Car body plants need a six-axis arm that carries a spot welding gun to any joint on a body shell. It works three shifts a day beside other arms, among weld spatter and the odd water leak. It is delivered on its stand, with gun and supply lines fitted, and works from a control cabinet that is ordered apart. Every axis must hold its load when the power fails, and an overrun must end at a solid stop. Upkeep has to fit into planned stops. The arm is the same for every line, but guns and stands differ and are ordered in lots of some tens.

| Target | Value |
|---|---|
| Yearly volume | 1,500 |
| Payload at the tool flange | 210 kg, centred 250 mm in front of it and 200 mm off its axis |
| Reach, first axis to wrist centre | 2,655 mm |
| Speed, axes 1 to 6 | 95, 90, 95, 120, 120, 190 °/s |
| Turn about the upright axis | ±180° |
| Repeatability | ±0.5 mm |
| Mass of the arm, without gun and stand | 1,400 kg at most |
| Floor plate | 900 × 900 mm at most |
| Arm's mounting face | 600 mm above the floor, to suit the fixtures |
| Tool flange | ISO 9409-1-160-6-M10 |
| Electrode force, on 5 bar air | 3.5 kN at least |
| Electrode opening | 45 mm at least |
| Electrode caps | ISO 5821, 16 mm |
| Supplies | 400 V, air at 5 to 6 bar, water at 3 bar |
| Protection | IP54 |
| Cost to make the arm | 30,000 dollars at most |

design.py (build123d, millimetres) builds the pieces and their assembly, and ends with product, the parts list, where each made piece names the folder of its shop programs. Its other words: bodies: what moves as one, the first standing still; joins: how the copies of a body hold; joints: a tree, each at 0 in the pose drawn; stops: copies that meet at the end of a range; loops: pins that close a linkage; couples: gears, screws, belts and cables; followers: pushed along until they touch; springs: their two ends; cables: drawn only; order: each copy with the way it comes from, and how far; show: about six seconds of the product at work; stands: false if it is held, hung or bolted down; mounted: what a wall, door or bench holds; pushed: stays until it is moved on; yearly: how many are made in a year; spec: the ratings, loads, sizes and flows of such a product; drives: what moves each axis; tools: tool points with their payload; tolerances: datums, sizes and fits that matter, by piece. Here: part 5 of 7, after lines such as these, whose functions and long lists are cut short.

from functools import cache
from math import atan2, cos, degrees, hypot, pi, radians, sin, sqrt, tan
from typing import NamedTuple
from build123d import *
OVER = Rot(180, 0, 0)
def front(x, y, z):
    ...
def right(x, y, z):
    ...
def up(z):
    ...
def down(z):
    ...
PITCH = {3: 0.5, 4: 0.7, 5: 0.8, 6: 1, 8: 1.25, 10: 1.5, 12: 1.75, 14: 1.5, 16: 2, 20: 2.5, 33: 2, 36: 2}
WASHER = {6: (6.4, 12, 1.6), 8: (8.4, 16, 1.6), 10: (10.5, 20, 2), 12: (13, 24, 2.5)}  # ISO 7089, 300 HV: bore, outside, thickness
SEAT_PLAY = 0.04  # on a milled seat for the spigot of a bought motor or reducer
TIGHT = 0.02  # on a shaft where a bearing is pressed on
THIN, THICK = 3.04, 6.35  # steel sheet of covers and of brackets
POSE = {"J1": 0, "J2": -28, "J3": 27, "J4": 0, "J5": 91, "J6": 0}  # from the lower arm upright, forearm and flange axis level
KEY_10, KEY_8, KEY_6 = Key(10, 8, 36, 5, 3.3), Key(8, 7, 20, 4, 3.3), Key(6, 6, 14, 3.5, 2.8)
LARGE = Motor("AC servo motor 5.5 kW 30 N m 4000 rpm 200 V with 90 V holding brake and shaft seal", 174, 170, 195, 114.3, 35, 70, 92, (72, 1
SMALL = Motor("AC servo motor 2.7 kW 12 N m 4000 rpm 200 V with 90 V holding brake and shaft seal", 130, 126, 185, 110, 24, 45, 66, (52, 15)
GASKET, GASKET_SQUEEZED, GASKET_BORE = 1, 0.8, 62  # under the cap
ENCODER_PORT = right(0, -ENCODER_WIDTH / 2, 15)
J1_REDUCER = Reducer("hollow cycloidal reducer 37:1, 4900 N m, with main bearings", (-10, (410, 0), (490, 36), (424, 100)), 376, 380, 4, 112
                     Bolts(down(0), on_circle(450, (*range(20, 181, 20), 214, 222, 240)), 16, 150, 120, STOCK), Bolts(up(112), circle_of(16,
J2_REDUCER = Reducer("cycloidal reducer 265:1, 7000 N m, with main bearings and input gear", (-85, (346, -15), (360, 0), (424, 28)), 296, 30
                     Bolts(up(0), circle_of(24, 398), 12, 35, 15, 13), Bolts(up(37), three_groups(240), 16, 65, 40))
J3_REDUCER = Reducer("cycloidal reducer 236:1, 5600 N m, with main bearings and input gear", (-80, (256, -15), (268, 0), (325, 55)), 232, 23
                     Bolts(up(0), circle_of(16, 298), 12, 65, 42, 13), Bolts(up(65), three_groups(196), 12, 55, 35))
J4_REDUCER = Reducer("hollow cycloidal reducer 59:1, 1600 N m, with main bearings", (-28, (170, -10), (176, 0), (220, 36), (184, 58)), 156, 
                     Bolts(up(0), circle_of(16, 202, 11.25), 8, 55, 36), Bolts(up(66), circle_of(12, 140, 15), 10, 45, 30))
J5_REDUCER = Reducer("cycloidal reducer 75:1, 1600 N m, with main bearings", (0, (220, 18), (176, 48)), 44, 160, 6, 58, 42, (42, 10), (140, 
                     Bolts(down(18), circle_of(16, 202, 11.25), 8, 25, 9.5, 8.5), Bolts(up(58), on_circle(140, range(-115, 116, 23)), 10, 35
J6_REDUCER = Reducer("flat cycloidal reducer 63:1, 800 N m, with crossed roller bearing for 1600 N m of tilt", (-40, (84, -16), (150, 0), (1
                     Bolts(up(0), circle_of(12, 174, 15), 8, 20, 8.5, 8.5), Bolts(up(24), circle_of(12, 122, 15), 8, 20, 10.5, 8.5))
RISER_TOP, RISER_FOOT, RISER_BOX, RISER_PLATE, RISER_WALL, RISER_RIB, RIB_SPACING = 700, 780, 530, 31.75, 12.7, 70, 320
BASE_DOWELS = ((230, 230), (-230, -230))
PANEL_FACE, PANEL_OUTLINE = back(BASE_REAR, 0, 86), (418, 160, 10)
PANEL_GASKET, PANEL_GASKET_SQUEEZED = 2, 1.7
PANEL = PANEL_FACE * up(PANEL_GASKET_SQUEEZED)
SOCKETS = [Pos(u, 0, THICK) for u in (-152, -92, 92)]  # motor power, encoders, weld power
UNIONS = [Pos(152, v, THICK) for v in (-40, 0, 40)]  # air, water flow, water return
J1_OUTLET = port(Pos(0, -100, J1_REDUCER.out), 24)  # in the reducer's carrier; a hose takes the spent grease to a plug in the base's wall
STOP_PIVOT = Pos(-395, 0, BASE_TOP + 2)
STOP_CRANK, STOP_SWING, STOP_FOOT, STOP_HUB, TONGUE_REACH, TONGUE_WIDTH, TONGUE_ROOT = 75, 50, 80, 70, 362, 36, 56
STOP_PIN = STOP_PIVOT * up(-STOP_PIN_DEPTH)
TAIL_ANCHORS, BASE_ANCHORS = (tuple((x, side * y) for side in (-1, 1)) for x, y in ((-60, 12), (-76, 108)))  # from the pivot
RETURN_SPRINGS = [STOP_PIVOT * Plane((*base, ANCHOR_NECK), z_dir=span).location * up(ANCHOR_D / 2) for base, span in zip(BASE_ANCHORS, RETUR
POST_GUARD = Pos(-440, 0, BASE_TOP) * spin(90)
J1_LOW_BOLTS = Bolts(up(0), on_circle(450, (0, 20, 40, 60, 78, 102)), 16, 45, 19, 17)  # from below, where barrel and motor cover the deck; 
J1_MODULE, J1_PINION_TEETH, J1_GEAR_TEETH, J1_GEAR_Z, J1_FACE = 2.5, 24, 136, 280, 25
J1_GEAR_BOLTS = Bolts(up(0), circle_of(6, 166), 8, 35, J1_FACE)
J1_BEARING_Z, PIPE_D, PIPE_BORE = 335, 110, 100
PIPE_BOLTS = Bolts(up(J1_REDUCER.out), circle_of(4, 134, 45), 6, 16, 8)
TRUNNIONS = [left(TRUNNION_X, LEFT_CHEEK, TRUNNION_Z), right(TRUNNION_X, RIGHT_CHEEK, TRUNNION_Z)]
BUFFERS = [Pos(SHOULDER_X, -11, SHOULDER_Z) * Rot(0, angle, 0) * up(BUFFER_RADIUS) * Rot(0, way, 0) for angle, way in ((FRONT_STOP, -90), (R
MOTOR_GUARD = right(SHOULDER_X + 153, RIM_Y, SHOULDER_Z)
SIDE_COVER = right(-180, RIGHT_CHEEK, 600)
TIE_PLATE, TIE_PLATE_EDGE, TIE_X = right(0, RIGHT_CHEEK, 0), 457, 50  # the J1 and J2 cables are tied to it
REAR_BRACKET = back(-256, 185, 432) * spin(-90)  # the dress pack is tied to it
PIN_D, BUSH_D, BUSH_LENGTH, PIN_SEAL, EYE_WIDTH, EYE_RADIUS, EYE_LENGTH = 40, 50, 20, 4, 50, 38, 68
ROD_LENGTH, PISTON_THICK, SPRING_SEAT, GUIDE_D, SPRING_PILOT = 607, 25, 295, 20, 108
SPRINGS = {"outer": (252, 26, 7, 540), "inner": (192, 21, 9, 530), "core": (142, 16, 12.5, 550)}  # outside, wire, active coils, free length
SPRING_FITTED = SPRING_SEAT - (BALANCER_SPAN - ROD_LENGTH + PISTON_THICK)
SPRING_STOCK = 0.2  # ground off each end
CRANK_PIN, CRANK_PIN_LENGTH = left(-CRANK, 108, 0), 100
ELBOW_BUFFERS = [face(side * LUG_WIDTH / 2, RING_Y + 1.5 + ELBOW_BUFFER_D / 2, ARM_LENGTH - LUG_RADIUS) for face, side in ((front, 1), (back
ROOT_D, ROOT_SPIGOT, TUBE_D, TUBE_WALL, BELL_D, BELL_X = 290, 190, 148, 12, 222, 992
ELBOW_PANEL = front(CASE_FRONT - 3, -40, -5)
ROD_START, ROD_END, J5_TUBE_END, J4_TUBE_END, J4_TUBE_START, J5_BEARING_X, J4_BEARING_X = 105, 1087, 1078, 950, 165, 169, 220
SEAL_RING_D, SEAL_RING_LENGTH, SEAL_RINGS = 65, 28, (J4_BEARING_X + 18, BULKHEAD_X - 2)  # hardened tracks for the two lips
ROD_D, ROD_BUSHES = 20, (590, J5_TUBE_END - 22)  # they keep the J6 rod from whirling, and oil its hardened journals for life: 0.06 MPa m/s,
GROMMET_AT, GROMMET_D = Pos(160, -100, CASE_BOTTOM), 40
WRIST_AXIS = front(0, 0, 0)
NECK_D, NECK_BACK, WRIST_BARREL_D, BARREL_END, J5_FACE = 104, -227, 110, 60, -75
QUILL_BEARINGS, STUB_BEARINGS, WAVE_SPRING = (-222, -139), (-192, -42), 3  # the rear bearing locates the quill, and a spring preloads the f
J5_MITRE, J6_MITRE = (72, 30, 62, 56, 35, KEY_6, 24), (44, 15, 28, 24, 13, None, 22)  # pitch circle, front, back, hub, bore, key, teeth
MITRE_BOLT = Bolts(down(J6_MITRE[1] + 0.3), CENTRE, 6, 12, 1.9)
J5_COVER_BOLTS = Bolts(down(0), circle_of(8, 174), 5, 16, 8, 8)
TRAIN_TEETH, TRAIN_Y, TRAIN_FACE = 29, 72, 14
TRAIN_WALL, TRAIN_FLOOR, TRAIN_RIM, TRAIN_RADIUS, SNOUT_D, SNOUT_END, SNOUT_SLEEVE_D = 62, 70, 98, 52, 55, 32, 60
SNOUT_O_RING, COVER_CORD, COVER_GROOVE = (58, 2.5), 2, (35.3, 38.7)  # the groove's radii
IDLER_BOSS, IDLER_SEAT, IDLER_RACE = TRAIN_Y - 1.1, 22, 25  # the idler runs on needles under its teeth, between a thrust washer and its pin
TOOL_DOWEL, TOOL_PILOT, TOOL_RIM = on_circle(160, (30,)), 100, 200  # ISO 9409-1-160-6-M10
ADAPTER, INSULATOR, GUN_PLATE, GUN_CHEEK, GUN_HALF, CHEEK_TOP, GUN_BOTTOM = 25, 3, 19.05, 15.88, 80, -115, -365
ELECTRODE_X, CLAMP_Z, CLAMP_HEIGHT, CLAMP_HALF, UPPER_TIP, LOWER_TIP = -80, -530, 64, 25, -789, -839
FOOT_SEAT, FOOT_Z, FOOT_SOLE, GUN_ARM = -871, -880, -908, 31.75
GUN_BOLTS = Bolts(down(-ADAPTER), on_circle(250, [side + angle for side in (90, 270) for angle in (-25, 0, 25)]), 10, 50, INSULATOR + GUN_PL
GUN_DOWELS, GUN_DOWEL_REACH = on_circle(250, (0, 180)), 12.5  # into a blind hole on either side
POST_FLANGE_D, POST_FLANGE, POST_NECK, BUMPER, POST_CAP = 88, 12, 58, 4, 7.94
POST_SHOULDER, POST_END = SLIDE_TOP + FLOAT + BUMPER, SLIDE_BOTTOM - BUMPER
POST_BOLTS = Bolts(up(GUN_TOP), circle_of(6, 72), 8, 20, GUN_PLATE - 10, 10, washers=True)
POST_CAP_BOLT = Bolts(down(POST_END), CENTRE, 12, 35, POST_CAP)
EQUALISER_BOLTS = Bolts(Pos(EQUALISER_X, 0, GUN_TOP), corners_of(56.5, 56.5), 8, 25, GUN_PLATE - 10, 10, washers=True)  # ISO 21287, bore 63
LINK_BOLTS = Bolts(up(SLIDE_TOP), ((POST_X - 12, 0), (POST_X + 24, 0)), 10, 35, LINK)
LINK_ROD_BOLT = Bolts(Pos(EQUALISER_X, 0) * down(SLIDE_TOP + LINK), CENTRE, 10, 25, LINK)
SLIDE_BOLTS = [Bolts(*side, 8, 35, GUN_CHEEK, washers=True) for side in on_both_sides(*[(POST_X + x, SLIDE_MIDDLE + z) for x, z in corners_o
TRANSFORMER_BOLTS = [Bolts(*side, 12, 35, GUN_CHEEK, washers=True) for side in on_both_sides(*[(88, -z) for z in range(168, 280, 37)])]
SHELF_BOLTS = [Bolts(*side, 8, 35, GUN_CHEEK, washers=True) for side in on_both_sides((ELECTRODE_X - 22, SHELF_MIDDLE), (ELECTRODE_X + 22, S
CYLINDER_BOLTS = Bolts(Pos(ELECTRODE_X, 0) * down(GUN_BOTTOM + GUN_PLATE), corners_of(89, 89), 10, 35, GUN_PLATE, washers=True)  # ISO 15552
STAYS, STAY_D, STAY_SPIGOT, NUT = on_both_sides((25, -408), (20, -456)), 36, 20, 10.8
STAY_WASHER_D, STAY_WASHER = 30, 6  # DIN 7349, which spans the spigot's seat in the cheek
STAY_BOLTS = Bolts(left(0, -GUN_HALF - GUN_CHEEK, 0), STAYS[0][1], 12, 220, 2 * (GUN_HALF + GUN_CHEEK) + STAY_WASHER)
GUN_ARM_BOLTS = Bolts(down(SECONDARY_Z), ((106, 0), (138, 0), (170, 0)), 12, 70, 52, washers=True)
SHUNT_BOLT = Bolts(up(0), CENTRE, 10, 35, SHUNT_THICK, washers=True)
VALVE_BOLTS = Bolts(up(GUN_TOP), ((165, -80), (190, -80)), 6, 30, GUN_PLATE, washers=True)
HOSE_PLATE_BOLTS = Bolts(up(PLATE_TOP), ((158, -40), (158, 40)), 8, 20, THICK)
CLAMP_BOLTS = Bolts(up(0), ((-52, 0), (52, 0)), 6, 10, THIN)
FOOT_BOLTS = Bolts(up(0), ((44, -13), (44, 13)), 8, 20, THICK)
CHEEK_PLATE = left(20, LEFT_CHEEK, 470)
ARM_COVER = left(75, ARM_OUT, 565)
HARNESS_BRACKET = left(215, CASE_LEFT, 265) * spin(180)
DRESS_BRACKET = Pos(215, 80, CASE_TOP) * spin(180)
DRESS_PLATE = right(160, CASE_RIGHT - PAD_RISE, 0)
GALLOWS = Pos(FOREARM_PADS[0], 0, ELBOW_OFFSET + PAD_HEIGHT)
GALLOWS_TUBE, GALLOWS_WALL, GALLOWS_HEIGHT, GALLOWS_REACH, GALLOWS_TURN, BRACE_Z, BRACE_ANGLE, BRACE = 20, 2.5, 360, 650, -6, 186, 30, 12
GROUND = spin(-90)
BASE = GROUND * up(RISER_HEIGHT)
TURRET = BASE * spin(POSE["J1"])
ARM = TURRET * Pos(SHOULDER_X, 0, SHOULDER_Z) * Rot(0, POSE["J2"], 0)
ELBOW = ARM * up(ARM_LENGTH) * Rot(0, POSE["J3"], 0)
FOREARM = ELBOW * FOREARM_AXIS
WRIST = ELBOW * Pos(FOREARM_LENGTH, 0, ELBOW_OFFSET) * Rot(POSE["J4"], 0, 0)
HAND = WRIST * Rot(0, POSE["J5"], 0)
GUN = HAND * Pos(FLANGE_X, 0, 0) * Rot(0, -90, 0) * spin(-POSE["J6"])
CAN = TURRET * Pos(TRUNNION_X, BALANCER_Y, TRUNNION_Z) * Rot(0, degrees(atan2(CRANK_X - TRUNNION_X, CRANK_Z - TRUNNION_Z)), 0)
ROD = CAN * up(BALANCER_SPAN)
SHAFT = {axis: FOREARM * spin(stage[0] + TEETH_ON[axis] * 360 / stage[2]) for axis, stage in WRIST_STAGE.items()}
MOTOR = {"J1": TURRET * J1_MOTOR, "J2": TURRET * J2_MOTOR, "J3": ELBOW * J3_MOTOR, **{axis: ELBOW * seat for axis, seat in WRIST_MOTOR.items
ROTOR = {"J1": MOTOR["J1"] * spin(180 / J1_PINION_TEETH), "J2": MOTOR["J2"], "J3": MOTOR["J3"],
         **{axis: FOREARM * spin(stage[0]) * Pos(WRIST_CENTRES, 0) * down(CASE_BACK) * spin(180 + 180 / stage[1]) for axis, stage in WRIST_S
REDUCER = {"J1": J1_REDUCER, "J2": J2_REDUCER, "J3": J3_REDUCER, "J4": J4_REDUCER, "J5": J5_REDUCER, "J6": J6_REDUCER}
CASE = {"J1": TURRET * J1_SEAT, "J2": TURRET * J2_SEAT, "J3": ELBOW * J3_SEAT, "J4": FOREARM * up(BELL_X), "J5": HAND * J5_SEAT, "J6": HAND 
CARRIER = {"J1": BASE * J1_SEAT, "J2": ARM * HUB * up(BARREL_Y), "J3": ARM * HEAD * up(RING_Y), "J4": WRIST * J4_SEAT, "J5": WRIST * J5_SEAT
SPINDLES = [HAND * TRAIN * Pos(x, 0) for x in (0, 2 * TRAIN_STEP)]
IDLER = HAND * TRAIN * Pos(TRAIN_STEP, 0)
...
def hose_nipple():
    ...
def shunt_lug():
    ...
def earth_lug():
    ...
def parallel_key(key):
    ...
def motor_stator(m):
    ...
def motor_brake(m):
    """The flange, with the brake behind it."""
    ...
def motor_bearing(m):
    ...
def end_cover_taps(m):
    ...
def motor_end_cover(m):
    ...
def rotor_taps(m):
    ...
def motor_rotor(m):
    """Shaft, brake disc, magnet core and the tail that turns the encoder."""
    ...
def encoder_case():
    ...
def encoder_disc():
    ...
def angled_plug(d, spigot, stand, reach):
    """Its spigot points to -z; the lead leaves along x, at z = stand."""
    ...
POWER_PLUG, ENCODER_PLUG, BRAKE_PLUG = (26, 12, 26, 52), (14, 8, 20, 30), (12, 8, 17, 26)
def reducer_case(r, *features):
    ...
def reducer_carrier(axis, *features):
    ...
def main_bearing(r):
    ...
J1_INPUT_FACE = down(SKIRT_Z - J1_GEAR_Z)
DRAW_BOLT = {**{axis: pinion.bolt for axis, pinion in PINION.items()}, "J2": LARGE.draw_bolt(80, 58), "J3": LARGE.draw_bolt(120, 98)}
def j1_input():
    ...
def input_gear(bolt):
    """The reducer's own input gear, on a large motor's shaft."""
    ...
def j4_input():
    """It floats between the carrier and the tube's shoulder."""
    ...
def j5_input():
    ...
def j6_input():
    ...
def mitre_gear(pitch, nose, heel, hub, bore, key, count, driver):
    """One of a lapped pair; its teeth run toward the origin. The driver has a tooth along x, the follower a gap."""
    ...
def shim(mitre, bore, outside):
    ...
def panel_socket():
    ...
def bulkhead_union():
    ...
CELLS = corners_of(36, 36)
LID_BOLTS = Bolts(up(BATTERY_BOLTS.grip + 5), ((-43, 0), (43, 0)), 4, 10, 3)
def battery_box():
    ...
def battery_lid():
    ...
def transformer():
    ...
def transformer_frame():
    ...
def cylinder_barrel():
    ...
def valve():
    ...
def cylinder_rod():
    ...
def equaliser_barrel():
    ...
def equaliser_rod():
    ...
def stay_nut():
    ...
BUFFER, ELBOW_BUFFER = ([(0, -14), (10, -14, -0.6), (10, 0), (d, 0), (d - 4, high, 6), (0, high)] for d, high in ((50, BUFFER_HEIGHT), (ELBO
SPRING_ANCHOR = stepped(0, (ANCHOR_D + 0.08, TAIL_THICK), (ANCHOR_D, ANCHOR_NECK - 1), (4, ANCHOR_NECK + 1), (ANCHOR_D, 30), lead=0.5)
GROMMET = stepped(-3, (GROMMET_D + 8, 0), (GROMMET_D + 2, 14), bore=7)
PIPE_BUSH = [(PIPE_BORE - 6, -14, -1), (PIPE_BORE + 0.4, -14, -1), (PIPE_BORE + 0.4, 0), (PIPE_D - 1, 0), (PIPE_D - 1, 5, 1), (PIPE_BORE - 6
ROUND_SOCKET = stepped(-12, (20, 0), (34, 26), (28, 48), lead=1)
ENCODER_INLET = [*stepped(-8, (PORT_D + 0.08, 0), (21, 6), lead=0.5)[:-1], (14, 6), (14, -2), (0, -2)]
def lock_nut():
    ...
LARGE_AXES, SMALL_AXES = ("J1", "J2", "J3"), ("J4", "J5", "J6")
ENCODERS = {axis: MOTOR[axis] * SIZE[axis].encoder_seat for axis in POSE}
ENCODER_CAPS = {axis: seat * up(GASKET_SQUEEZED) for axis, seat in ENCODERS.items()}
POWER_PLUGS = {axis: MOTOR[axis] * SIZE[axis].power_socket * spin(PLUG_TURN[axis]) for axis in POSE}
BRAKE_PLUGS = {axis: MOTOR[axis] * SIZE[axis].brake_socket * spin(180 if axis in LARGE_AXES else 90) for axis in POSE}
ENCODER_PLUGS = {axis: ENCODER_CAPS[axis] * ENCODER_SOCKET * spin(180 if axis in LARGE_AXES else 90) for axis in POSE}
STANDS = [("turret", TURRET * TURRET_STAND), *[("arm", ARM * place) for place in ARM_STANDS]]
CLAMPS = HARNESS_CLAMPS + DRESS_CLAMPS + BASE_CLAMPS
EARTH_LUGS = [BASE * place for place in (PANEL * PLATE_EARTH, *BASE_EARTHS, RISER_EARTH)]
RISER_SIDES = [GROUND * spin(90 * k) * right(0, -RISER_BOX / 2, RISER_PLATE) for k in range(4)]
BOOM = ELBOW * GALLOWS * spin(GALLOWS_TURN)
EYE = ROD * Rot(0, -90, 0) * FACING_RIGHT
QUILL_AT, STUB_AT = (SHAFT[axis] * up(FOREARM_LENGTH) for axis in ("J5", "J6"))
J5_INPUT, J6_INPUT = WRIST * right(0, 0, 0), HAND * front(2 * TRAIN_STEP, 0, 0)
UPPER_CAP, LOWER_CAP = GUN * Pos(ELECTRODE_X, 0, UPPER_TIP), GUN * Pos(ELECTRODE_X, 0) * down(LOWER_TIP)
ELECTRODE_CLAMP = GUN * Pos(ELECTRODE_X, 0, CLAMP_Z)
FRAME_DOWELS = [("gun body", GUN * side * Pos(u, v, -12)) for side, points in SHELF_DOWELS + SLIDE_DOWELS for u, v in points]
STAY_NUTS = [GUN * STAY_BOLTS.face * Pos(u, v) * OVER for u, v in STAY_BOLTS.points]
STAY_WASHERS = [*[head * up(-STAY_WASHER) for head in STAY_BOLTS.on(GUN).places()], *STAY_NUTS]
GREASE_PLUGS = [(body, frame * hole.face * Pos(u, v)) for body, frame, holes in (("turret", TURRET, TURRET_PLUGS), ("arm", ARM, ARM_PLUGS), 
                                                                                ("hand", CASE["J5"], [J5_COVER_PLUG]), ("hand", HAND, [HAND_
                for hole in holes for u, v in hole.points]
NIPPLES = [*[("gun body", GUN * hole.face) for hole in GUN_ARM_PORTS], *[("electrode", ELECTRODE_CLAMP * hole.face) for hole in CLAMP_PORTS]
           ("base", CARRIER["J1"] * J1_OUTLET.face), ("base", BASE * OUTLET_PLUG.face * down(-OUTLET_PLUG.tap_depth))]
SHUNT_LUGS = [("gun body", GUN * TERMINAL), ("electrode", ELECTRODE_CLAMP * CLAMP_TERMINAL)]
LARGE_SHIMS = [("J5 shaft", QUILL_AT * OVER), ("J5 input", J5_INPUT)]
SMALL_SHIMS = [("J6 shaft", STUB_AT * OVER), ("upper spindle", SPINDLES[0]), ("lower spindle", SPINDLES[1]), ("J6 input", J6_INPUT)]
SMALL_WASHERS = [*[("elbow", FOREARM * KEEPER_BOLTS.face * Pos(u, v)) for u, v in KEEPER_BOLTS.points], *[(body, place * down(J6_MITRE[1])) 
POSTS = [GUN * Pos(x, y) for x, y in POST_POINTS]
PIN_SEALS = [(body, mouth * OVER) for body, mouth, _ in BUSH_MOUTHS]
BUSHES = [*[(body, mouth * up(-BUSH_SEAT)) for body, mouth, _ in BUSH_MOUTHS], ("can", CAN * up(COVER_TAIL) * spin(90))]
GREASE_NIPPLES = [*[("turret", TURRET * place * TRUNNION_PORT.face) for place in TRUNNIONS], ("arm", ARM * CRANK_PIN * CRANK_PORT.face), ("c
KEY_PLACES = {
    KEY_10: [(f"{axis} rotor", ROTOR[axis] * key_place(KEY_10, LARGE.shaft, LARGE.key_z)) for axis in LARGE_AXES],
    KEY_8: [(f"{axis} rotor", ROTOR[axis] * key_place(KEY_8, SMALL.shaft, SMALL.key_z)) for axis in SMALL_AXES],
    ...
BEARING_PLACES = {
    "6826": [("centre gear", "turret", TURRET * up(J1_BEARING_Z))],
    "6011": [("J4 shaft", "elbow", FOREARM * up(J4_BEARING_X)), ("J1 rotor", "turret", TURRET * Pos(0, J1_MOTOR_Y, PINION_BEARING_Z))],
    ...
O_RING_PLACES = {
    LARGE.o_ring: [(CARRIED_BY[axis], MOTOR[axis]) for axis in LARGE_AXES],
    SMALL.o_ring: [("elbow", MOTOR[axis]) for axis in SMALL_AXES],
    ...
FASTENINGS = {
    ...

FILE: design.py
    **{f"{name} {k}": ("gun", bolts.on(post)) for name, bolts in (("post", POST_BOLTS), ("post cap", POST_CAP_BOLT)) for k, post in enumerate(POSTS, 1)},
    "equaliser": ("gun", EQUALISER_BOLTS.on(GUN)),
    "link": ("gun body", LINK_BOLTS.on(GUN)),
    "link rod": ("gun body", LINK_ROD_BOLT.on(GUN)),
    **{f"{name} {k}": ("gun body", bolts.on(GUN)) for name, sides in (("transformer", TRANSFORMER_BOLTS), ("shelf", SHELF_BOLTS), ("slide", SLIDE_BOLTS)) for k, bolts in enumerate(sides, 1)},
    "cylinder": ("gun body", CYLINDER_BOLTS.on(GUN)),
    "gun arm": ("gun body", GUN_ARM_BOLTS.on(GUN)),
    "stays": ("gun body", STAY_BOLTS.on(GUN)),
    "valve": ("gun", VALVE_BOLTS.on(GUN)),
    "hose plate": ("gun", HOSE_PLATE_BOLTS.on(GUN)),
    **{f"stand {k}": (body, FOOT_BOLTS.on(place)) for k, (body, place) in enumerate(STANDS, 1)},
    **{f"clamp {k}": (body, CLAMP_BOLTS.on(place)) for k, (body, place) in enumerate(CLAMPS, 1)},
    **{f"shunt {k}": (body, SHUNT_BOLT.on(place)) for k, (body, place) in enumerate(SHUNT_LUGS, 1)},
}
SCREW_PLACES, SCREWS_OF, WASHER_PLACES, WASHERS_OF = {}, {}, {}, {}
for joint, (_, bolts) in FASTENINGS.items():
    placed = SCREW_PLACES.setdefault((bolts.d, bolts.length), [])
    SCREWS_OF[joint] = [f"Screw M{bolts.d}x{bolts.length}-{len(placed) + k + 1}" for k in range(len(bolts.points))]
    placed += bolts.places()
    if bolts.washers:
        placed = WASHER_PLACES.setdefault(bolts.d, [])
        WASHERS_OF[joint] = [f"Hard washer M{bolts.d}-{len(placed) + k + 1}" for k in range(len(bolts.points))]
        placed += bolts._replace(washers=False).places()
WASHERS_OF["stays"], NUT_WASHERS = ([f"Heavy washer M12-{n}" for n in pair] for pair in ((1, 2), (3, 4)))


def screws(d, length):
    screw = cap_screw(d, length)
    return [place * screw for place in SCREW_PLACES[d, length]]


def at_each(places, piece):
    return [(place[-1] if isinstance(place, tuple) else place) * piece for place in places]


def washers(d):
    bore, outside, thickness = WASHER[d]
    return at_each(WASHER_PLACES[d], plain(stepped(0, (outside, thickness), bore=bore, lead=0)))


def rings(code, outer):
    return at_each(BEARING_PLACES[code], bearing_rings(code)[outer])


def o_rings(*size):
    return at_each([o_ring_place(size, face) for _, face in O_RING_PLACES[size]], o_ring(*size))


def main_bearings(axis):
    return at_each([CARRIER[axis] * up(z) for z in REDUCER[axis].bearings[2:]], main_bearing(REDUCER[axis]))


def output_seal(axis):
    return CASE[axis] * down(REDUCER[axis].case[-1][1]) * lip_seal(*REDUCER[axis].seal)


def keys(key):
    return at_each(KEY_PLACES[key], parallel_key(key))


def spring(which):
    outside, wire = SPRINGS[which][:2]
    return plain(stepped(SPRING_STOCK, (outside, SPRING_STOCK + SPRING_FITTED), bore=outside - 2 * wire, lead=0))


def make_outer_spring():
    return spring("outer")


def make_inner_spring():
    return spring("inner")


def make_core_spring():
    return spring("core")


if __name__ == "__main__":
    large, small = ([MOTOR[axis] for axis in axes] for axes in (LARGE_AXES, SMALL_AXES))
    assembly = Compound(children=[
        GROUND * make_riser_foot(),  # Riser foot-1
        *at_each(RISER_SIDES, make_riser_wall()),  # Riser wall
        *at_each([side * Pos(way * RIB_SPACING / 2, 0) * Rot(0, -90, 0) for side in RISER_SIDES for way in (-1, 1)], make_riser_rib()),  # Riser rib
        BASE * make_riser_top(),  # Riser top-1
        BASE * make_base(),  # Base-1
        BASE * PANEL_FACE * up((PANEL_GASKET_SQUEEZED - PANEL_GASKET) / 2) * make_panel_gasket(),  # Panel gasket-1
        BASE * PANEL * make_connector_plate(),  # Connector plate-1
        BASE * PANEL * SOCKETS[0] * panel_socket(),  # Panel socket-1
        BASE * PANEL * SOCKETS[1] * panel_socket(),  # Signal socket-1
        BASE * PANEL * SOCKETS[2] * panel_socket(),  # Weld socket-1
        *at_each([BASE * PANEL * place for place in UNIONS], bulkhead_union()),  # Bulkhead union
        BASE * PANEL * up(THICK) * battery_box(),  # Battery box-1
        BASE * PANEL * up(THICK) * battery_lid(),  # Battery lid-1
        *at_each([BASE * PANEL * up(THICK) * LID_BOLTS.face * Pos(u, v) for u, v in CELLS], plain(stepped(-61.5, (34.2, -1.5), (9.5, 0), lead=0.5))),  # Cell
        *at_each(EARTH_LUGS, earth_lug()),  # Earth lug
        *at_each([BASE * Pos(x, y, -25) for x, y in BASE_DOWELS], dowel(16, 50)),  # Base dowel
        BASE * STOP_PIVOT * make_swing_stop(),  # Swing stop-1
        BASE * STOP_PIVOT * Pos(STOP_CRANK, 0) * plain(STOP_SLEEVE),  # Stop sleeve-1
        BASE * STOP_PIN * make_stop_pin(),  # Stop pin-1
        *at_each([BASE * STOP_PIVOT * Pos(x, y) for x, y in TAIL_ANCHORS + BASE_ANCHORS], plain(SPRING_ANCHOR)),  # Spring anchor
        *at_each([BASE * place for place in RETURN_SPRINGS], make_return_spring()),  # Return spring
        BASE * POST_GUARD * make_post_guard(),  # Post guard-1
        CASE["J1"] * reducer_case(J1_REDUCER, J1_REDUCER.case_bolts.taps(36), *J1_LOW_BOLTS.holes()),  # J1 reducer case-1
        CARRIER["J1"] * reducer_carrier("J1", PIPE_BOLTS.taps(), J1_OUTLET),  # J1 reducer carrier-1
        *main_bearings("J1"),  # J1 main bearing
        output_seal("J1"),  # J1 output seal-1
        CASE["J1"] * j1_input(),  # J1 reducer input-1
        CARRIER["J1"] * make_cable_pipe(),  # Cable pipe-1
        *at_each([CARRIER["J1"] * end for end in (down(CABLE_PIPE[0][1]), up(CABLE_PIPE[-1][1]))], plain(PIPE_BUSH)),  # Pipe bush
        TURRET * TURRET_SEAL_SEAT.floor * lip_seal(PIPE_D, 130, 12),  # Pipe seal-1
        TURRET * up(J1_GEAR_Z) * make_centre_gear(),  # Centre gear-1
        ROTOR["J1"] * make_j1_pinion(),  # J1 pinion-1
        TURRET * make_turret(),  # Turret-1
        *at_each([TURRET * place for place in BUFFERS], plain(BUFFER)),  # Buffer
        TURRET * MOTOR_GUARD * make_motor_guard(),  # Motor guard-1
        TURRET * SIDE_COVER * make_side_cover(),  # Side cover-1
        TURRET * CHEEK_PLATE * make_cheek_plate(),  # Cheek plate-1
        TURRET * TIE_PLATE * make_tie_plate(),  # Tie plate-1
        TURRET * REAR_BRACKET * make_rear_bracket(),  # Rear bracket-1
        CASE["J2"] * reducer_case(J2_REDUCER, *J2_REDUCER.case_bolts.holes()),  # J2 reducer case-1
        CARRIER["J2"] * reducer_carrier("J2"),  # J2 reducer carrier-1
        *main_bearings("J2"),  # J2 main bearing
        output_seal("J2"),  # J2 output seal-1
        ROTOR["J2"] * input_gear(DRAW_BOLT["J2"]),  # J2 reducer input-1
        ARM * make_lower_arm(),  # Lower arm-1
        ARM * ARM_COVER * make_arm_cover(),  # Arm cover-1
        ARM * CRANK_PIN * make_crank_pin(),  # Crank pin-1
        *at_each([TURRET * place for place in TRUNNIONS], make_trunnion_pin()),  # Trunnion pin
        CAN * make_balancer_can(),  # Balancer can-1
        CAN * make_can_cover(),  # Can cover-1
        CAN * make_can_cap(),  # Can cap-1
        CAN * make_guide_bar(),  # Guide bar-1
        CAN * down(SPRING_SEAT + SPRING_STOCK) * make_outer_spring(),  # Outer spring-1
        CAN * down(SPRING_SEAT + SPRING_STOCK) * make_inner_spring(),  # Inner spring-1
        CAN * down(SPRING_SEAT + SPRING_STOCK) * make_core_spring(),  # Core spring-1
        ROD * make_balancer_rod(),  # Balancer rod-1
        ROD * up(-ROD_LENGTH) * make_piston(),  # Piston-1
        ROD * up(ROD_HEAD) * make_guide_bush(),  # Guide bush-1
        EYE * make_rod_eye(),  # Rod eye-1
        *at_each(BUSHES, make_bush()),  # Bush
        *at_each(PIN_SEALS, lip_seal(PIN_D, BUSH_D, PIN_SEAL)),  # Pin seal
        *at_each(GREASE_NIPPLES, grease_nipple()),  # Grease nipple
        CASE["J3"] * reducer_case(J3_REDUCER, *J3_REDUCER.case_bolts.holes()),  # J3 reducer case-1
        CARRIER["J3"] * reducer_carrier("J3"),  # J3 reducer carrier-1
        *main_bearings("J3"),  # J3 main bearing
        output_seal("J3"),  # J3 output seal-1
        ROTOR["J3"] * input_gear(DRAW_BOLT["J3"]),  # J3 reducer input-1
        ELBOW * make_elbow_housing(),  # Elbow housing-1
        *at_each([ARM * place for place in ELBOW_BUFFERS], plain(ELBOW_BUFFER)),  # Elbow buffer
        ELBOW * ELBOW_PANEL * make_elbow_panel(),  # Elbow panel-1
        *at_each([ELBOW * ELBOW_PANEL * place for place in ELBOW_SOCKETS], plain(ROUND_SOCKET)),  # Round socket
        *at_each([ELBOW * ELBOW_PANEL * place for place in ELBOW_SOCKETS] + [BASE * PANEL * place * up(THIN - THICK) for place in UNIONS], lock_nut()),  # Lock nut
        ELBOW * GROMMET_AT * plain(GROMMET),  # Grommet-1
        FOREARM * make_forearm(),  # Forearm-1
        *at_each([FOREARM * FOREARM_ROOT[-1].floor, FOREARM * FOREARM_BELL[-1].floor], lip_seal(SEAL_RING_D, 80, 8)),  # Forearm seal
        *at_each([SHAFT["J4"] * up(z) for z in SEAL_RINGS], plain(stepped(0, (SEAL_RING_D, SEAL_RING_LENGTH), bore=55, lead=1))),  # Seal ring
        ROTOR["J4"] * make_j4_pinion(),  # J4 pinion-1
        ROTOR["J5"] * make_j5_pinion(),  # J5 pinion-1
        ROTOR["J6"] * make_j6_pinion(),  # J6 pinion-1
        SHAFT["J4"] * make_j4_gear(),  # J4 gear-1
        SHAFT["J5"] * make_j5_gear(),  # J5 gear-1
        SHAFT["J6"] * make_j6_gear(),  # J6 gear-1
        SHAFT["J4"] * make_j4_tube(),  # J4 tube-1
        SHAFT["J4"] * down(J5_BEARING_X) * snap_ring(RING_GROOVE, 43.6),  # Snap ring-1
        SHAFT["J5"] * make_j5_tube(),  # J5 tube-1
        SHAFT["J6"] * make_j6_rod(),  # J6 rod-1
        *at_each([SHAFT["J5"] * up(z) for z in ROD_BUSHES], plain(stepped(0, (24 - SEAT_PLAY, 20), bore=ROD_D, lead=0.5))),  # Rod bush
        CASE["J4"] * reducer_case(J4_REDUCER, *J4_REDUCER.case_bolts.holes()),  # J4 reducer case-1
        CARRIER["J4"] * reducer_carrier("J4"),  # J4 reducer carrier-1
        *main_bearings("J4"),  # J4 main bearing
        output_seal("J4"),  # J4 output seal-1
        SHAFT["J4"] * up(BELL_X) * j4_input(),  # J4 reducer input-1
        WRIST * make_wrist_body(),  # Wrist body-1
        QUILL_AT * make_quill(),  # Quill-1
        STUB_AT * make_stub_shaft(),  # Stub shaft-1
        QUILL_AT * up(STUB_BEARINGS[1]) * needle_cup(STUB_RACE, 24),  # Stub needle cup-1
        QUILL_AT * down(STUB_BEARINGS[0]) * snap_ring(STUB_RING_GROOVE, 25.5),  # Stub snap ring-1
        WRIST * WRIST_AXIS * up(QUILL_BEARINGS[1] + 19) * wave_spring(),  # Wave spring-1
        QUILL_AT * OVER * mitre_gear(*J5_MITRE, driver=True),  # J5 mitre driver-1
        J5_INPUT * mitre_gear(*J5_MITRE, driver=False),  # J5 mitre follower-1
        *at_each([STUB_AT * OVER, SPINDLES[1]], mitre_gear(*J6_MITRE, driver=True)),  # J6 mitre driver
        *at_each([SPINDLES[0], J6_INPUT], mitre_gear(*J6_MITRE, driver=False)),  # J6 mitre follower
        *at_each(LARGE_SHIMS, shim(J5_MITRE, 35, 45)),  # Shim 35
        *at_each(SMALL_SHIMS, shim(J6_MITRE, 15, 21)),  # Shim 15
        CASE["J5"] * reducer_case(J5_REDUCER, *J5_REDUCER.case_bolts.holes(), J5_COVER_BOLTS.taps()),  # J5 reducer case-1
        CARRIER["J5"] * reducer_carrier("J5"),  # J5 reducer carrier-1
        *main_bearings("J5"),  # J5 main bearing
        output_seal("J5"),  # J5 output seal-1
        J5_INPUT * j5_input(),  # J5 reducer input-1
        CASE["J5"] * make_j5_cover(),  # J5 cover-1
        HAND * make_tilting_housing(),  # Tilting housing-1
        SPINDLES[0] * make_gear_case(),  # Gear case-1
        SPINDLES[0] * up(COVER_GROOVE_FLOOR + COVER_CORD / 2) * cover_o_ring(),  # Cover O-ring-1
        SPINDLES[0] * up(TRAIN_RIM) * make_gear_cover(),  # Gear cover-1
        SPINDLES[0] * down(BARREL_END) * lip_seal(SNOUT_SLEEVE_D, 72, 7),  # Wrist seal-1
        SPINDLES[0] * make_snout_sleeve(),  # Snout sleeve-1
        *at_each(SPINDLES, make_cross_spindle()),  # Cross spindle
        *at_each(SPINDLES, make_spindle_spacer()),  # Spindle spacer
        *at_each(SPINDLES, make_train_gear()),  # Train gear
        *at_each([place * up(TRAIN_Y + TRAIN_FACE) for place in SPINDLES], plain(stepped(0, (24, 2), bore=8.4, lead=0))),  # Washer M8
        IDLER * make_idler_gear(),  # Idler gear-1
        IDLER * make_idler_pin(),  # Idler pin-1
        IDLER * up(TRAIN_Y + 1) * needle_cup(IDLER_RACE, 32),  # Idler needle cup-1
        IDLER * plain(stepped(IDLER_BOSS, (42, IDLER_BOSS + 1), bore=IDLER_RACE + 0.1, lead=0)),  # Thrust washer-1

        *at_each(SMALL_WASHERS, plain(stepped(0, (18, 1.6), bore=6.4, lead=0))),  # Washer M6
        CASE["J6"] * reducer_case(J6_REDUCER, *J6_REDUCER.case_bolts.holes()),  # J6 reducer case-1
        CARRIER["J6"] * reducer_carrier("J6"),  # J6 reducer carrier-1
        *main_bearings("J6"),  # J6 main bearing
        output_seal("J6"),  # J6 output seal-1
        J6_INPUT * j6_input(),  # J6 reducer input-1
        CARRIER["J6"] * make_tool_flange(),  # Tool flange-1
        *at_each(large, motor_stator(LARGE)),  # Large motor stator
        *at_each(large, motor_brake(LARGE)),  # Large motor brake
        *at_each(large, motor_end_cover(LARGE)),  # Large motor end cover
        *at_each([ROTOR[axis] for axis in LARGE_AXES], motor_rotor(LARGE)),  # Large motor rotor
        *at_each(small, motor_stator(SMALL)),  # Small motor stator
        *at_each(small, motor_brake(SMALL)),  # Small motor brake
        *at_each(small, motor_end_cover(SMALL)),  # Small motor end cover
        *at_each([ROTOR[axis] for axis in SMALL_AXES], motor_rotor(SMALL)),  # Small motor rotor
        *at_each([seat * up(z) for seat in large for z in LARGE.bearing_z], motor_bearing(LARGE)),  # Large motor bearing
        *at_each([seat * up(z) for seat in small for z in SMALL.bearing_z], motor_bearing(SMALL)),  # Small motor bearing
        *at_each(ENCODERS.values(), encoder_case()),  # Encoder case
        *at_each(ENCODERS.values(), encoder_disc()),  # Encoder disc
        *at_each([seat * up((GASKET_SQUEEZED - GASKET) / 2) for seat in ENCODERS.values()], make_encoder_gasket()),  # Encoder gasket
        *at_each(ENCODER_CAPS.values(), make_encoder_cap()),  # Encoder cap
        *at_each([seat * ENCODER_PORT for seat in ENCODER_CAPS.values()], plain(ENCODER_INLET)),  # Encoder socket
        *at_each(POWER_PLUGS.values(), angled_plug(*POWER_PLUG)),  # Power plug
        *at_each(BRAKE_PLUGS.values(), angled_plug(*BRAKE_PLUG)),  # Brake plug
        *at_each(ENCODER_PLUGS.values(), angled_plug(*ENCODER_PLUG)),  # Encoder plug
        *at_each(GREASE_PLUGS, grease_plug()),  # Grease plug
        *at_each(CLAMPS, make_cable_clamp()),  # Cable clamp
        *at_each(STANDS, make_clamp_stand()),  # Clamp stand
        ELBOW * HARNESS_BRACKET * make_harness_bracket(),  # Harness bracket-1
        ELBOW * DRESS_BRACKET * make_dress_bracket(),  # Dress bracket-1
        ELBOW * DRESS_PLATE * make_dress_plate(),  # Dress plate-1
        ELBOW * GALLOWS * make_gallows_foot(),  # Gallows foot-1
        BOOM * up(THICK) * make_gallows_post(),  # Gallows post-1
        BOOM * front(-GALLOWS_TUBE / 2, 0, THICK + GALLOWS_HEIGHT + GALLOWS_TUBE / 2) * make_gallows_boom(),  # Gallows boom-1
        BOOM * Pos(GALLOWS_TUBE / 2, 0, BRACE_Z) * Rot(0, -BRACE_ANGLE, 0) * make_gallows_brace(),  # Gallows brace-1
        GUN * make_gun_adapter(),  # Gun adapter-1
        GUN * down(12) * Pos(*TOOL_DOWEL[0]) * dowel(10, 24),  # Dowel-1
        *at_each([GUN * GUN_BOLTS.face * Pos(u, v, -GUN_DOWEL_REACH) for u, v in GUN_DOWELS], dowel(10 + TIGHT / 2, 2 * GUN_DOWEL_REACH + INSULATOR)),  # Ceramic dowel
        GUN * make_insulating_disc(),  # Insulating disc-1
        *at_each([GUN * GUN_BOLTS.face * Pos(u, v) for u, v in GUN_BOLTS.points], plain(BOLT_SLEEVE)),  # Insulating sleeve
        GUN * make_gun_plate(),  # Gun plate-1
        *at_each(POSTS, make_slide_post()),  # Slide post
        *at_each([post * up(z) for z in (POST_SHOULDER - BUMPER, POST_END) for post in POSTS], plain(BUMPER_RING)),  # Bumper ring
        *at_each(POSTS, make_post_cap()),  # Post cap
        GUN * make_slide_block(),  # Slide block-1
        GUN * make_slide_link(),  # Slide link-1
        GUN * equaliser_barrel(),  # Equaliser-1
        GUN * equaliser_rod(),  # Equaliser rod-1
        *at_each(FRAME_DOWELS, dowel(8, 24)),  # Frame dowel
        *at_each([GUN * side * Pos(u, v) for side, points in STAYS for u, v in points], make_arm_stay()),  # Arm stay
        *at_each(STAY_WASHERS, plain(stepped(0, (STAY_WASHER_D, STAY_WASHER), bore=WASHER[STAY_BOLTS.d][0], lead=0))),  # Heavy washer M12
        *at_each([place * up(STAY_WASHER) for place in STAY_NUTS], stay_nut()),  # Nut M12
        *at_each([GUN, GUN * Pos(0, -2 * GUN_HALF - GUN_CHEEK)], make_gun_cheek()),  # Gun cheek
        GUN * make_cylinder_shelf(),  # Cylinder shelf-1
        GUN * make_hose_plate(),  # Hose plate-1
        GUN * transformer(),  # Transformer-1
        *at_each([GUN * up(z) for z in (-150, -320)], transformer_frame()),  # Transformer frame
        GUN * valve(),  # Valve-1
        GUN * cylinder_barrel(),  # Cylinder-1
        GUN * Pos(ELECTRODE_X, 0) * cylinder_rod(),  # Cylinder rod-1
        ELECTRODE_CLAMP * CROSS_PIN.face * OVER * dowel(8, 50),  # Cross pin-1
        GUN * make_gun_arm(),  # Gun arm-1
        *at_each([GUN * right(0, y, 0) for y in (-GUN_ARM / 2, GUN_ARM / 2 + STRIP)], make_channel_strip()),  # Channel strip
        ELECTRODE_CLAMP * make_electrode_clamp(),  # Electrode clamp-1
        ELECTRODE_CLAMP * down(TUBE_SEAT - CLAMP_HEIGHT) * make_upper_water_tube(),  # Upper water tube-1
        GUN * Pos(ELECTRODE_X, 0, FOOT_SEAT - TUBE_SEAT) * make_lower_water_tube(),  # Lower water tube-1
        *at_each(NIPPLES, hose_nipple()),  # Hose nipple
        *at_each(SHUNT_LUGS, shunt_lug()),  # Shunt lug
        UPPER_CAP * up(CAP_LENGTH - CAP_SOCKET) * make_upper_holder(),  # Upper holder-1
        LOWER_CAP * up(CAP_LENGTH - CAP_SOCKET) * make_lower_holder(),  # Lower holder-1
        *at_each([UPPER_CAP, LOWER_CAP], plain(ELECTRODE_CAP)),  # Electrode cap
        *rings("6826", outer=False),  # Bearing 6826 inner
        *rings("6826", outer=True),  # Bearing 6826 outer
        *rings("6011", outer=False),  # Bearing 6011 inner
        *rings("6011", outer=True),  # Bearing 6011 outer
        *rings("6807", outer=False),  # Bearing 6807 inner
        *rings("6807", outer=True),  # Bearing 6807 outer
        *rings("6002", outer=False),  # Bearing 6002 inner
        *rings("6002", outer=True),  # Bearing 6002 outer
        *rings("6209", outer=False),  # Bearing 6209 inner
        *rings("6209", outer=True),  # Bearing 6209 outer
        *rings("6902", outer=False),  # Bearing 6902 inner
        *rings("6902", outer=True),  # Bearing 6902 outer
        *rings("6811", outer=False),  # Bearing 6811 inner
        *rings("6811", outer=True),  # Bearing 6811 outer
        *rings("6004", outer=False),  # Bearing 6004 inner
        *rings("6004", outer=True),  # Bearing 6004 outer
        *o_rings(116, 3),  # O-ring 116x3
        *o_rings(112, 2.5),  # O-ring 112x2.5
        *o_rings(412, 4),  # O-ring 412x4
        *o_rings(362, 4),  # O-ring 362x4
        *o_rings(270, 3),  # O-ring 270x3
        *o_rings(178, 3),  # O-ring 178x3
        *o_rings(152, 3),  # O-ring 152x3
        *o_rings(119, 2),  # O-ring 119x2
        *o_rings(204, 3),  # O-ring 204x3
        *o_rings(166, 3),  # O-ring 166x3
        *o_rings(100, 3),  # O-ring 100x3
        *o_rings(58, 2.5),  # O-ring 58x2.5
        *o_rings(192, 3),  # O-ring 192x3
        *o_rings(154, 2.5),  # O-ring 154x2.5
        *o_rings(12, 2),  # O-ring 12x2
        *keys(KEY_10),  # Key 10x36
        *keys(KEY_8),  # Key 8x20
        *keys(KEY_6),  # Key 6x14
        *screws(3, 8),  # Screw M3x8
        *screws(3, 20),  # Screw M3x20
        *screws(4, 10),  # Screw M4x10
        *screws(4, 16),  # Screw M4x16
        *screws(5, 16),  # Screw M5x16
        *screws(6, 8),  # Screw M6x8
        *screws(6, 10),  # Screw M6x10
        *screws(6, 12),  # Screw M6x12
        *screws(6, 16),  # Screw M6x16
        *screws(6, 20),  # Screw M6x20
        *screws(6, 30),  # Screw M6x30
        *screws(6, 55),  # Screw M6x55
        *screws(8, 16),  # Screw M8x16
        *screws(8, 20),  # Screw M8x20
        *screws(8, 25),  # Screw M8x25
        *screws(8, 35),  # Screw M8x35
        *screws(8, 55),  # Screw M8x55
        *screws(10, 20),  # Screw M10x20
        *screws(10, 25),  # Screw M10x25
        *screws(10, 35),  # Screw M10x35
        *screws(10, 45),  # Screw M10x45
        *screws(10, 50),  # Screw M10x50
        *screws(10, 70),  # Screw M10x70
        *screws(10, 80),  # Screw M10x80
        *screws(10, 120),  # Screw M10x120
        *screws(12, 35),  # Screw M12x35
        *screws(12, 45),  # Screw M12x45
        *screws(12, 55),  # Screw M12x55
        *screws(12, 65),  # Screw M12x65
        *screws(12, 70),  # Screw M12x70
        *screws(12, 220),  # Screw M12x220
        *screws(16, 45),  # Screw M16x45
        *screws(16, 55),  # Screw M16x55
        *screws(16, 65),  # Screw M16x65
        *screws(16, 150),  # Screw M16x150
        *screws(20, 30),  # Screw M20x30
        *screws(20, 65),  # Screw M20x65
        *washers(6),  # Hard washer M6
        *washers(8),  # Hard washer M8
        *washers(10),  # Hard washer M10
        *washers(12),  # Hard washer M12
    ])


# ================================================================ the product
def point(frame, x=0, y=0, z=0):
    return [round(v, 3) for v in (frame * Pos(x, y, z)).position]


def way(frame, x=0, y=0, z=1):
    return [round(v, 6) for v in ((frame * Pos(x, y, z)).position - frame.position).normalized()]


def copies(name, *numbers):
    return [f"{name}-{n}" for n in numbers]


def one(*names):
    return [f"{name}-1" for name in names]


NUMBER = {axis: k for k, axis in enumerate(POSE, 1)}


def motor_part(axis, part):
    return f"Large motor {part}-{NUMBER[axis]}" if axis in LARGE_AXES else f"Small motor {part}-{NUMBER[axis] - 3}"


def motor_frame(axis):
    name, n = motor_part(axis, "bearing").split("-")
    return [motor_part(axis, part) for part in ("stator", "brake", "end cover")] + copies(name, 2 * int(n) - 1, 2 * int(n))


def key_name(key):
    return f"Key {key.width}x{key.length}"


def ring_name(size):
    return f"O-ring {size[0]}x{size[1]}"


def bearing(code, n=1):
    return [f"Bearing {code} inner-{n}", f"Bearing {code} outer-{n}"]


def main_bearings_of(axis):
    return copies(f"{axis} main bearing", *range(1, len(REDUCER[axis].bearings) - 1))


def reducer(axis):
    return one(*[f"{axis} reducer {part}" for part in ("case", "carrier") + (() if axis in ("J2", "J3") else ("input",))], f"{axis} output seal") + main_bearings_of(axis)


# ---------------------------------------------------------------- pieces
YELLOW, DARK, PALE, RED, BLACK = "#d8c22e paint", "#4a5254 paint", "#b4b8b0 paint", "#d8303c plastic", "blackened steel"
IRON, ALLOY, STEEL, GEAR_STEEL, SHAFT_STEEL, BAR_ALLOY = "ductile iron", "aluminium A356", "mild steel S235", "case-hardening steel 16MnCr5", "alloy steel 42CrMo4", "aluminium 6061-T6"
MADE = {
    (STEEL, PALE): ("Riser foot", "Riser wall", "Riser rib", "Riser top"),
    ("cast iron", DARK): ("Base",),
    (STEEL, DARK): ("Connector plate", "Post guard"),
    (IRON, YELLOW): ("Turret", "Lower arm", "Balancer can", "Can cover", "Wrist body", "Tilting housing", "Gear case"),
    ("cast steel", "black paint"): ("Swing stop",),
    (ALLOY, YELLOW): ("Elbow housing", "Forearm"),
    (BAR_ALLOY, YELLOW): ("J5 cover",),
    (STEEL, YELLOW): ("Can cap", "Motor guard", "Side cover", "Cheek plate", "Tie plate", "Rear bracket", "Arm cover", "Elbow panel", "Gear cover", "Cable clamp", "Clamp stand", "Harness bracket", "Dress bracket", "Dress plate", "Hose plate"),
    ("structural steel S355", YELLOW): ("Gallows foot", "Gallows post", "Gallows boom", "Gallows brace"),
    (GEAR_STEEL, "steel"): ("Centre gear", "J1 pinion", "J4 pinion", "J5 pinion", "J6 pinion", "J4 gear", "J5 gear", "J6 gear", "Train gear", "Idler gear", "Idler pin", "Snout sleeve"),
    (SHAFT_STEEL, "steel"): ("J4 tube", "J5 tube", "J6 rod", "Quill", "Stub shaft", "Cross spindle", "Guide bar"),
    (SHAFT_STEEL, "chrome"): ("Balancer rod", "Slide post"),
    ("steel C45", "steel"): ("Cable pipe", "Piston", "Spindle spacer"),
    ("steel C45", BLACK): ("Trunnion pin", "Rod eye", "Tool flange"),
    (SHAFT_STEEL, BLACK): ("Crank pin", "Stop pin"),
    ("phosphor bronze", "bronze"): ("Bush", "Guide bush"),
    ("spring steel", BLACK): ("Outer spring", "Inner spring", "Core spring"),
    (BAR_ALLOY, "#7a8083 paint"): ("Gun adapter", "Gun plate", "Gun cheek", "Cylinder shelf"),
    (BAR_ALLOY, "aluminium"): ("Slide block", "Arm stay"),
    (STEEL, BLACK): ("Slide link", "Post cap"),
    ("PBT-GF30", RED): ("Encoder cap",),
    ("copper", "copper"): ("Gun arm", "Electrode clamp", "Upper holder", "Lower holder", "Channel strip"),  # arm, clamp and holders are CuCr1Zr
    ("brass C260", "brass"): ("Upper water tube", "Lower water tube"),
    ("rubber NBR", "black rubber"): ("Encoder gasket", "Panel gasket"),
    ("stainless steel 304", "steel"): ("Return spring",),
    ("phenolic laminate", "#4a3224 plastic"): ("Insulating disc",),
}


def female(*taps):
    return [{"male": False, "d": t.tap, "pitch": t.pitch, "from": point(t.face, u, v), "to": point(t.face, u, v, -t.tap_depth)} for t in taps if t.tap for u, v in t.points]


def male(d, start, end, fine=0):
    return [{"male": True, "d": d, "pitch": fine or PITCH[d], "from": [0, 0, start], "to": [0, 0, end]}]


def bought(name, material, finish, grams, threads=()):
    return {"bought": name, "material": material, "finish": finish, "grams": grams, **({"threads": threads} if threads else {})}


PIECES = {name: {"folder": name.lower().replace(" ", "_"), "material": material, "finish": finish} for (material, finish), names in MADE.items() for name in names}
for name, threads in {"Balancer rod": male(EYE_TAP.tap, UNDERCUT - EYE_LENGTH, EYE_THREAD - EYE_LENGTH) + male(PISTON_TAP.tap, ROD_HEAD, ROD_SHOULDER - UNDERCUT), "Piston": female(PISTON_TAP), "Rod eye": female(EYE_TAP), "Guide bar": male(12, CAP_INSIDE - 14, CAP_INSIDE - 4), "Can cap": female(GUIDE_TAP),
                      "Upper holder": male(HOLDER_THREAD, UPPER_HOLDER[-3][1], UPPER_HOLDER[-1][1]), "Lower holder": male(HOLDER_THREAD, LOWER_HOLDER[-3][1], LOWER_HOLDER[-1][1]),
                      "Electrode clamp": female(*ELECTRODE_CLAMP_HOLES), "Gun arm": female(*GUN_ARM_HOLES)}.items():
    PIECES[name]["threads"] = threads
REDUCER_GRAMS = {"J1": (35000, 64000, 4800, 3100, 200), "J2": (30000, 50000, 800, 2300, 160), "J3": (20000, 35000, 1100, 1250, 120),
                 "J4": (7000, 10000, 770, 540, 30), "J5": (3200, 6600, 900, 360, 30), "J6": (3000, 3100, 150, 900, 25)}  # case, carrier, input, a bearing, seal
for axis, r in REDUCER.items():
    case_taps = {"J1": [r.case_bolts.taps(36)], "J5": [J5_COVER_BOLTS.taps()]}.get(axis, [])
    input_taps = {"J1": [J1_GEAR_BOLTS.on(J1_INPUT_FACE).taps()], "J6": [MITRE_BOLT.taps()]}.get(axis, [])
    PIECES[f"{axis} reducer case"] = bought(r.name, "steel", BLACK, REDUCER_GRAMS[axis][0], female(*case_taps))
    PIECES[f"{axis} reducer carrier"] = bought(r.name, "steel", BLACK, REDUCER_GRAMS[axis][1], female(r.carrier_bolts.taps(), *[PIPE_BOLTS.taps(), J1_OUTLET] * (axis == "J1")))
    PIECES[f"{axis} reducer input"] = bought(r.name, "steel", "steel", REDUCER_GRAMS[axis][2], female(*input_taps))
    PIECES[f"{axis} main bearing"] = bought(r.name, "steel", "steel", REDUCER_GRAMS[axis][3])
    PIECES[f"{axis} output seal"] = bought(r.name, "rubber NBR", "black rubber", REDUCER_GRAMS[axis][4])
for size, m, grams in (("Large", LARGE, (13400, 7000, 700, 6300, 290)), ("Small", SMALL, (5900, 3000, 400, 2900, 130))):
    PIECES[f"{size} motor stator"] = bought(m.name, "steel", "black paint", grams[0], female(m.cover_bolts.taps()))
    PIECES[f"{size} motor brake"] = bought(m.name, "steel", "black paint", grams[1])
    PIECES[f"{size} motor end cover"] = bought(m.name, "aluminium", RED.replace("plastic", "paint"), grams[2], female(*end_cover_taps(m)))
    PIECES[f"{size} motor bearing"] = bought(m.name, "steel", "steel", grams[4])
    PIECES[f"{size} motor rotor"] = bought(m.name, "steel", "steel", grams[3], female(*rotor_taps(m)))
for axis, name, grams in (("J5", "straight mitre gear, module 3, 24 teeth, hardened, lapped in pairs", 450), ("J6", "straight mitre gear, module 2, 22 teeth, hardened, lapped in pairs", 95)):
    PIECES.update({f"{axis} mitre {part}": bought(name, "steel", "steel", grams) for part in ("driver", "follower")})
BEARING_CLEARANCE = {"6902": " C3"}  # stub shaft and quill both turn against the load, so both of its rings are tight
for code, grams in {"6002": 0, "6004": 0, "6902": 17, "6011": 390, "6209": 410, "6807": 30, "6811": 84, "6826": 930}.items():
    for ring, share in (("inner", 0.3), ("outer", 0.7)):
        PIECES[f"Bearing {code} {ring}"] = bought("ball bearing {} {}x{}x{}".format(code + BEARING_CLEARANCE.get(code, ""), *BEARING[code]), "steel", "steel", grams * share) if grams else {"bought": f"BEARING {code}"}
TRANSFORMER = "water-cooled welding transformer 75 kVA 400 V with thermostat, water manifold and earthed secondary"
CYLINDER = "pneumatic weld cylinder, bore 100, stroke 60, guided non-rotating insulated rod, with push-in fittings"
EQUALISER = "compact pneumatic cylinder ISO 21287, bore 63, stroke 15, with push-in fittings"
ENCODER = "servo motor's optical absolute encoder 5 V 0.5 W, serial, 20 bits a turn and 16 bits of turns, which it counts at full speed on its own 6 V battery input"
M20_FINE = {"d": 20, "pitch": 1.5}
CONNECTOR = "heavy-duty bulkhead connector IP65, size 16 B, with flange seal, closed rear shell and sealed cable entries"
BATTERY_BOX = "panel battery box for four D cells, with flange seal, contacts, lid and 1 A fuse"
PIECES.update({
    **{f"Screw M{d}x{length}": {"bought": f"ISO4762 M{d}x{length}", "finish": BLACK} for d, length in SCREW_PLACES},
    **{f"Hard washer M{d}": {"bought": f"ISO7089 M{d}", "finish": BLACK} for d in WASHER_PLACES},
    **{ring_name(size): {"bought": f"ORING {size[0]}x{size[1]}", "material": "rubber NBR"} for size in O_RING_PLACES},
    **{key_name(key): bought("parallel key DIN 6885 A {}x{}x{}".format(*key), "steel", "steel", round(key.width * key.height * key.length * 0.0072)) for key in KEY_PLACES},
    "Pipe seal": bought("radial shaft seal 110x130x12", "rubber NBR", "black rubber", 70),
    "Forearm seal": bought("radial shaft seal 65x80x8", "rubber FKM", "black rubber", 28),
    "Wrist seal": bought("radial shaft seal 60x72x7", "rubber FKM", "black rubber", 22),
    "Washer M8": bought("large washer ISO 7093 M8", "steel", "zinc steel", 6),
    "Washer M6": bought("large washer ISO 7093 M6", "steel", "zinc steel", 3),
    "Dowel": {"bought": "ISO2338 10x24"},
    "Ceramic dowel": bought("insulating dowel pin 10 m6 x 28, zirconia", "ceramic", "white plastic", 14),
    "Insulating sleeve": bought("collared insulating sleeve for M10, epoxy glass G10", "FR4", "#b8b890 plastic", 4),
    "Bumper ring": bought("polyurethane bumper ring 39 x 58 x 4, 90 Shore A", "TPU", "black rubber", 7),
    "Encoder case": bought(ENCODER, "aluminium", "black plastic", 45),
    "Encoder disc": bought(ENCODER, "steel", "steel", 15),
    "Encoder socket": bought("keyed push-in socket, 6 poles, with its lead", "PA6", "black plastic", 6),
    "Power plug": bought("keyed angled motor plug, 4 + 2 poles, 46 A", "aluminium", "black plastic", 170),
    "Brake plug": bought("keyed angled brake plug, 2 poles, 5 A", "PA6", "black plastic", 20),
    "Encoder plug": bought("keyed angled encoder plug, 6 poles", "PA6", "black plastic", 25),
    "Panel socket": bought(f"{CONNECTOR}, modular: 12 contacts 40 A, 20 contacts 16 A, earth", "aluminium", "aluminium", 260),
    "Signal socket": bought(f"{CONNECTOR}, 72 contacts 10 A, earth", "aluminium", "aluminium", 260),
    "Weld socket": bought(f"{CONNECTOR}, modular: 2 contacts 100 A, 12 contacts 10 A, earth", "aluminium", "aluminium", 300),
    "Bulkhead union": bought("bulkhead hose union M20 x 1.5, with sealing ring", "brass", "zinc steel", 85, [{**M20_FINE, "male": True, "from": [0, 0, 0], "to": [0, 0, -14]}]),
    "Base dowel": {"bought": "ISO2338 16x50"},
    "Stop sleeve": bought("polyurethane buffer sleeve 40 x 60 x 44, 90 Shore A", "TPU", "black rubber", 85),
    "Spring anchor": bought("grooved pin with neck DIN 1469 C 6 x 30", "steel", "zinc steel", 6),
    "Pipe bush": bought("push-in edge guard for a pipe of 100 bore", "TPU", "black rubber", 30),
    "Elbow buffer": bought("solid polyurethane buffer 50 x 40, 92 Shore A, with M10 stud", "TPU", "black rubber", 120, male(10, 0, -14)),
    "Pin seal": bought("sealing ring G 40x50x4", "rubber NBR", "black rubber", 4),
    "Grease nipple": bought("grease nipple DIN 71412 A, taper M10 x 1", "steel", "zinc steel", 8, male(10, 0, -5.5, fine=1)),
    "Round socket": bought("round bulkhead connector M20 x 1.5, with its plug", "aluminium", "dark grey plastic", 80, [{**M20_FINE, "male": True, "from": [0, 0, 0], "to": [0, 0, -12]}]),
    "Lock nut": bought("lock nut M20 x 1.5, EN 60423", "brass", "zinc steel", 6, [{**M20_FINE, "male": False, "from": [0, 0, -THIN], "to": [0, 0, -THIN - 4]}]),
    "Battery box": bought(BATTERY_BOX, "PA6", "black plastic", 150, female(LID_BOLTS.taps(10))),
    "Battery lid": bought(BATTERY_BOX, "PA6", "black plastic", 25),
    "Cell": bought("alkaline cell D (LR20) 1.5 V", "steel", "zinc steel", 140),
    "Buffer": bought("rubber buffer 50 x 16 with M10 stud", "rubber NR", "black rubber", 70, male(10, 0, -14)),
    "Grease plug": bought("taper plug DIN 906 M10 x 1, coated with sealant", "steel", BLACK, 4, male(10, 0, -8, fine=1)),
    "Hose nipple": bought("hose nipple 6 mm, taper M10 x 1, coated with sealant, with ear clamp", "brass", "brass", 12, male(10, 0, -10, fine=1)),
    "Shunt lug": bought("flexible copper shunt 600 mm2 with pressed ends, in an insulating sleeve", "copper", "copper", 240),
    "Earth lug": bought("ring terminal M6 for 6 mm2, with captive toothed washer", "copper", "zinc steel", 5),
    "Grommet": bought("push-in rubber grommet 40 for a 7 mm cable", "rubber EPDM", "black rubber", 25),
    "Cover O-ring": bought("O-ring 146 x 2", "rubber NBR", "black rubber", 2),
    "Snap ring": {**bought("snap ring for bores SB 47", "spring steel", BLACK, 4), "flexible": True},
    "Stub snap ring": {**bought("snap ring for bores SB 28", "spring steel", BLACK, 1.5), "flexible": True},
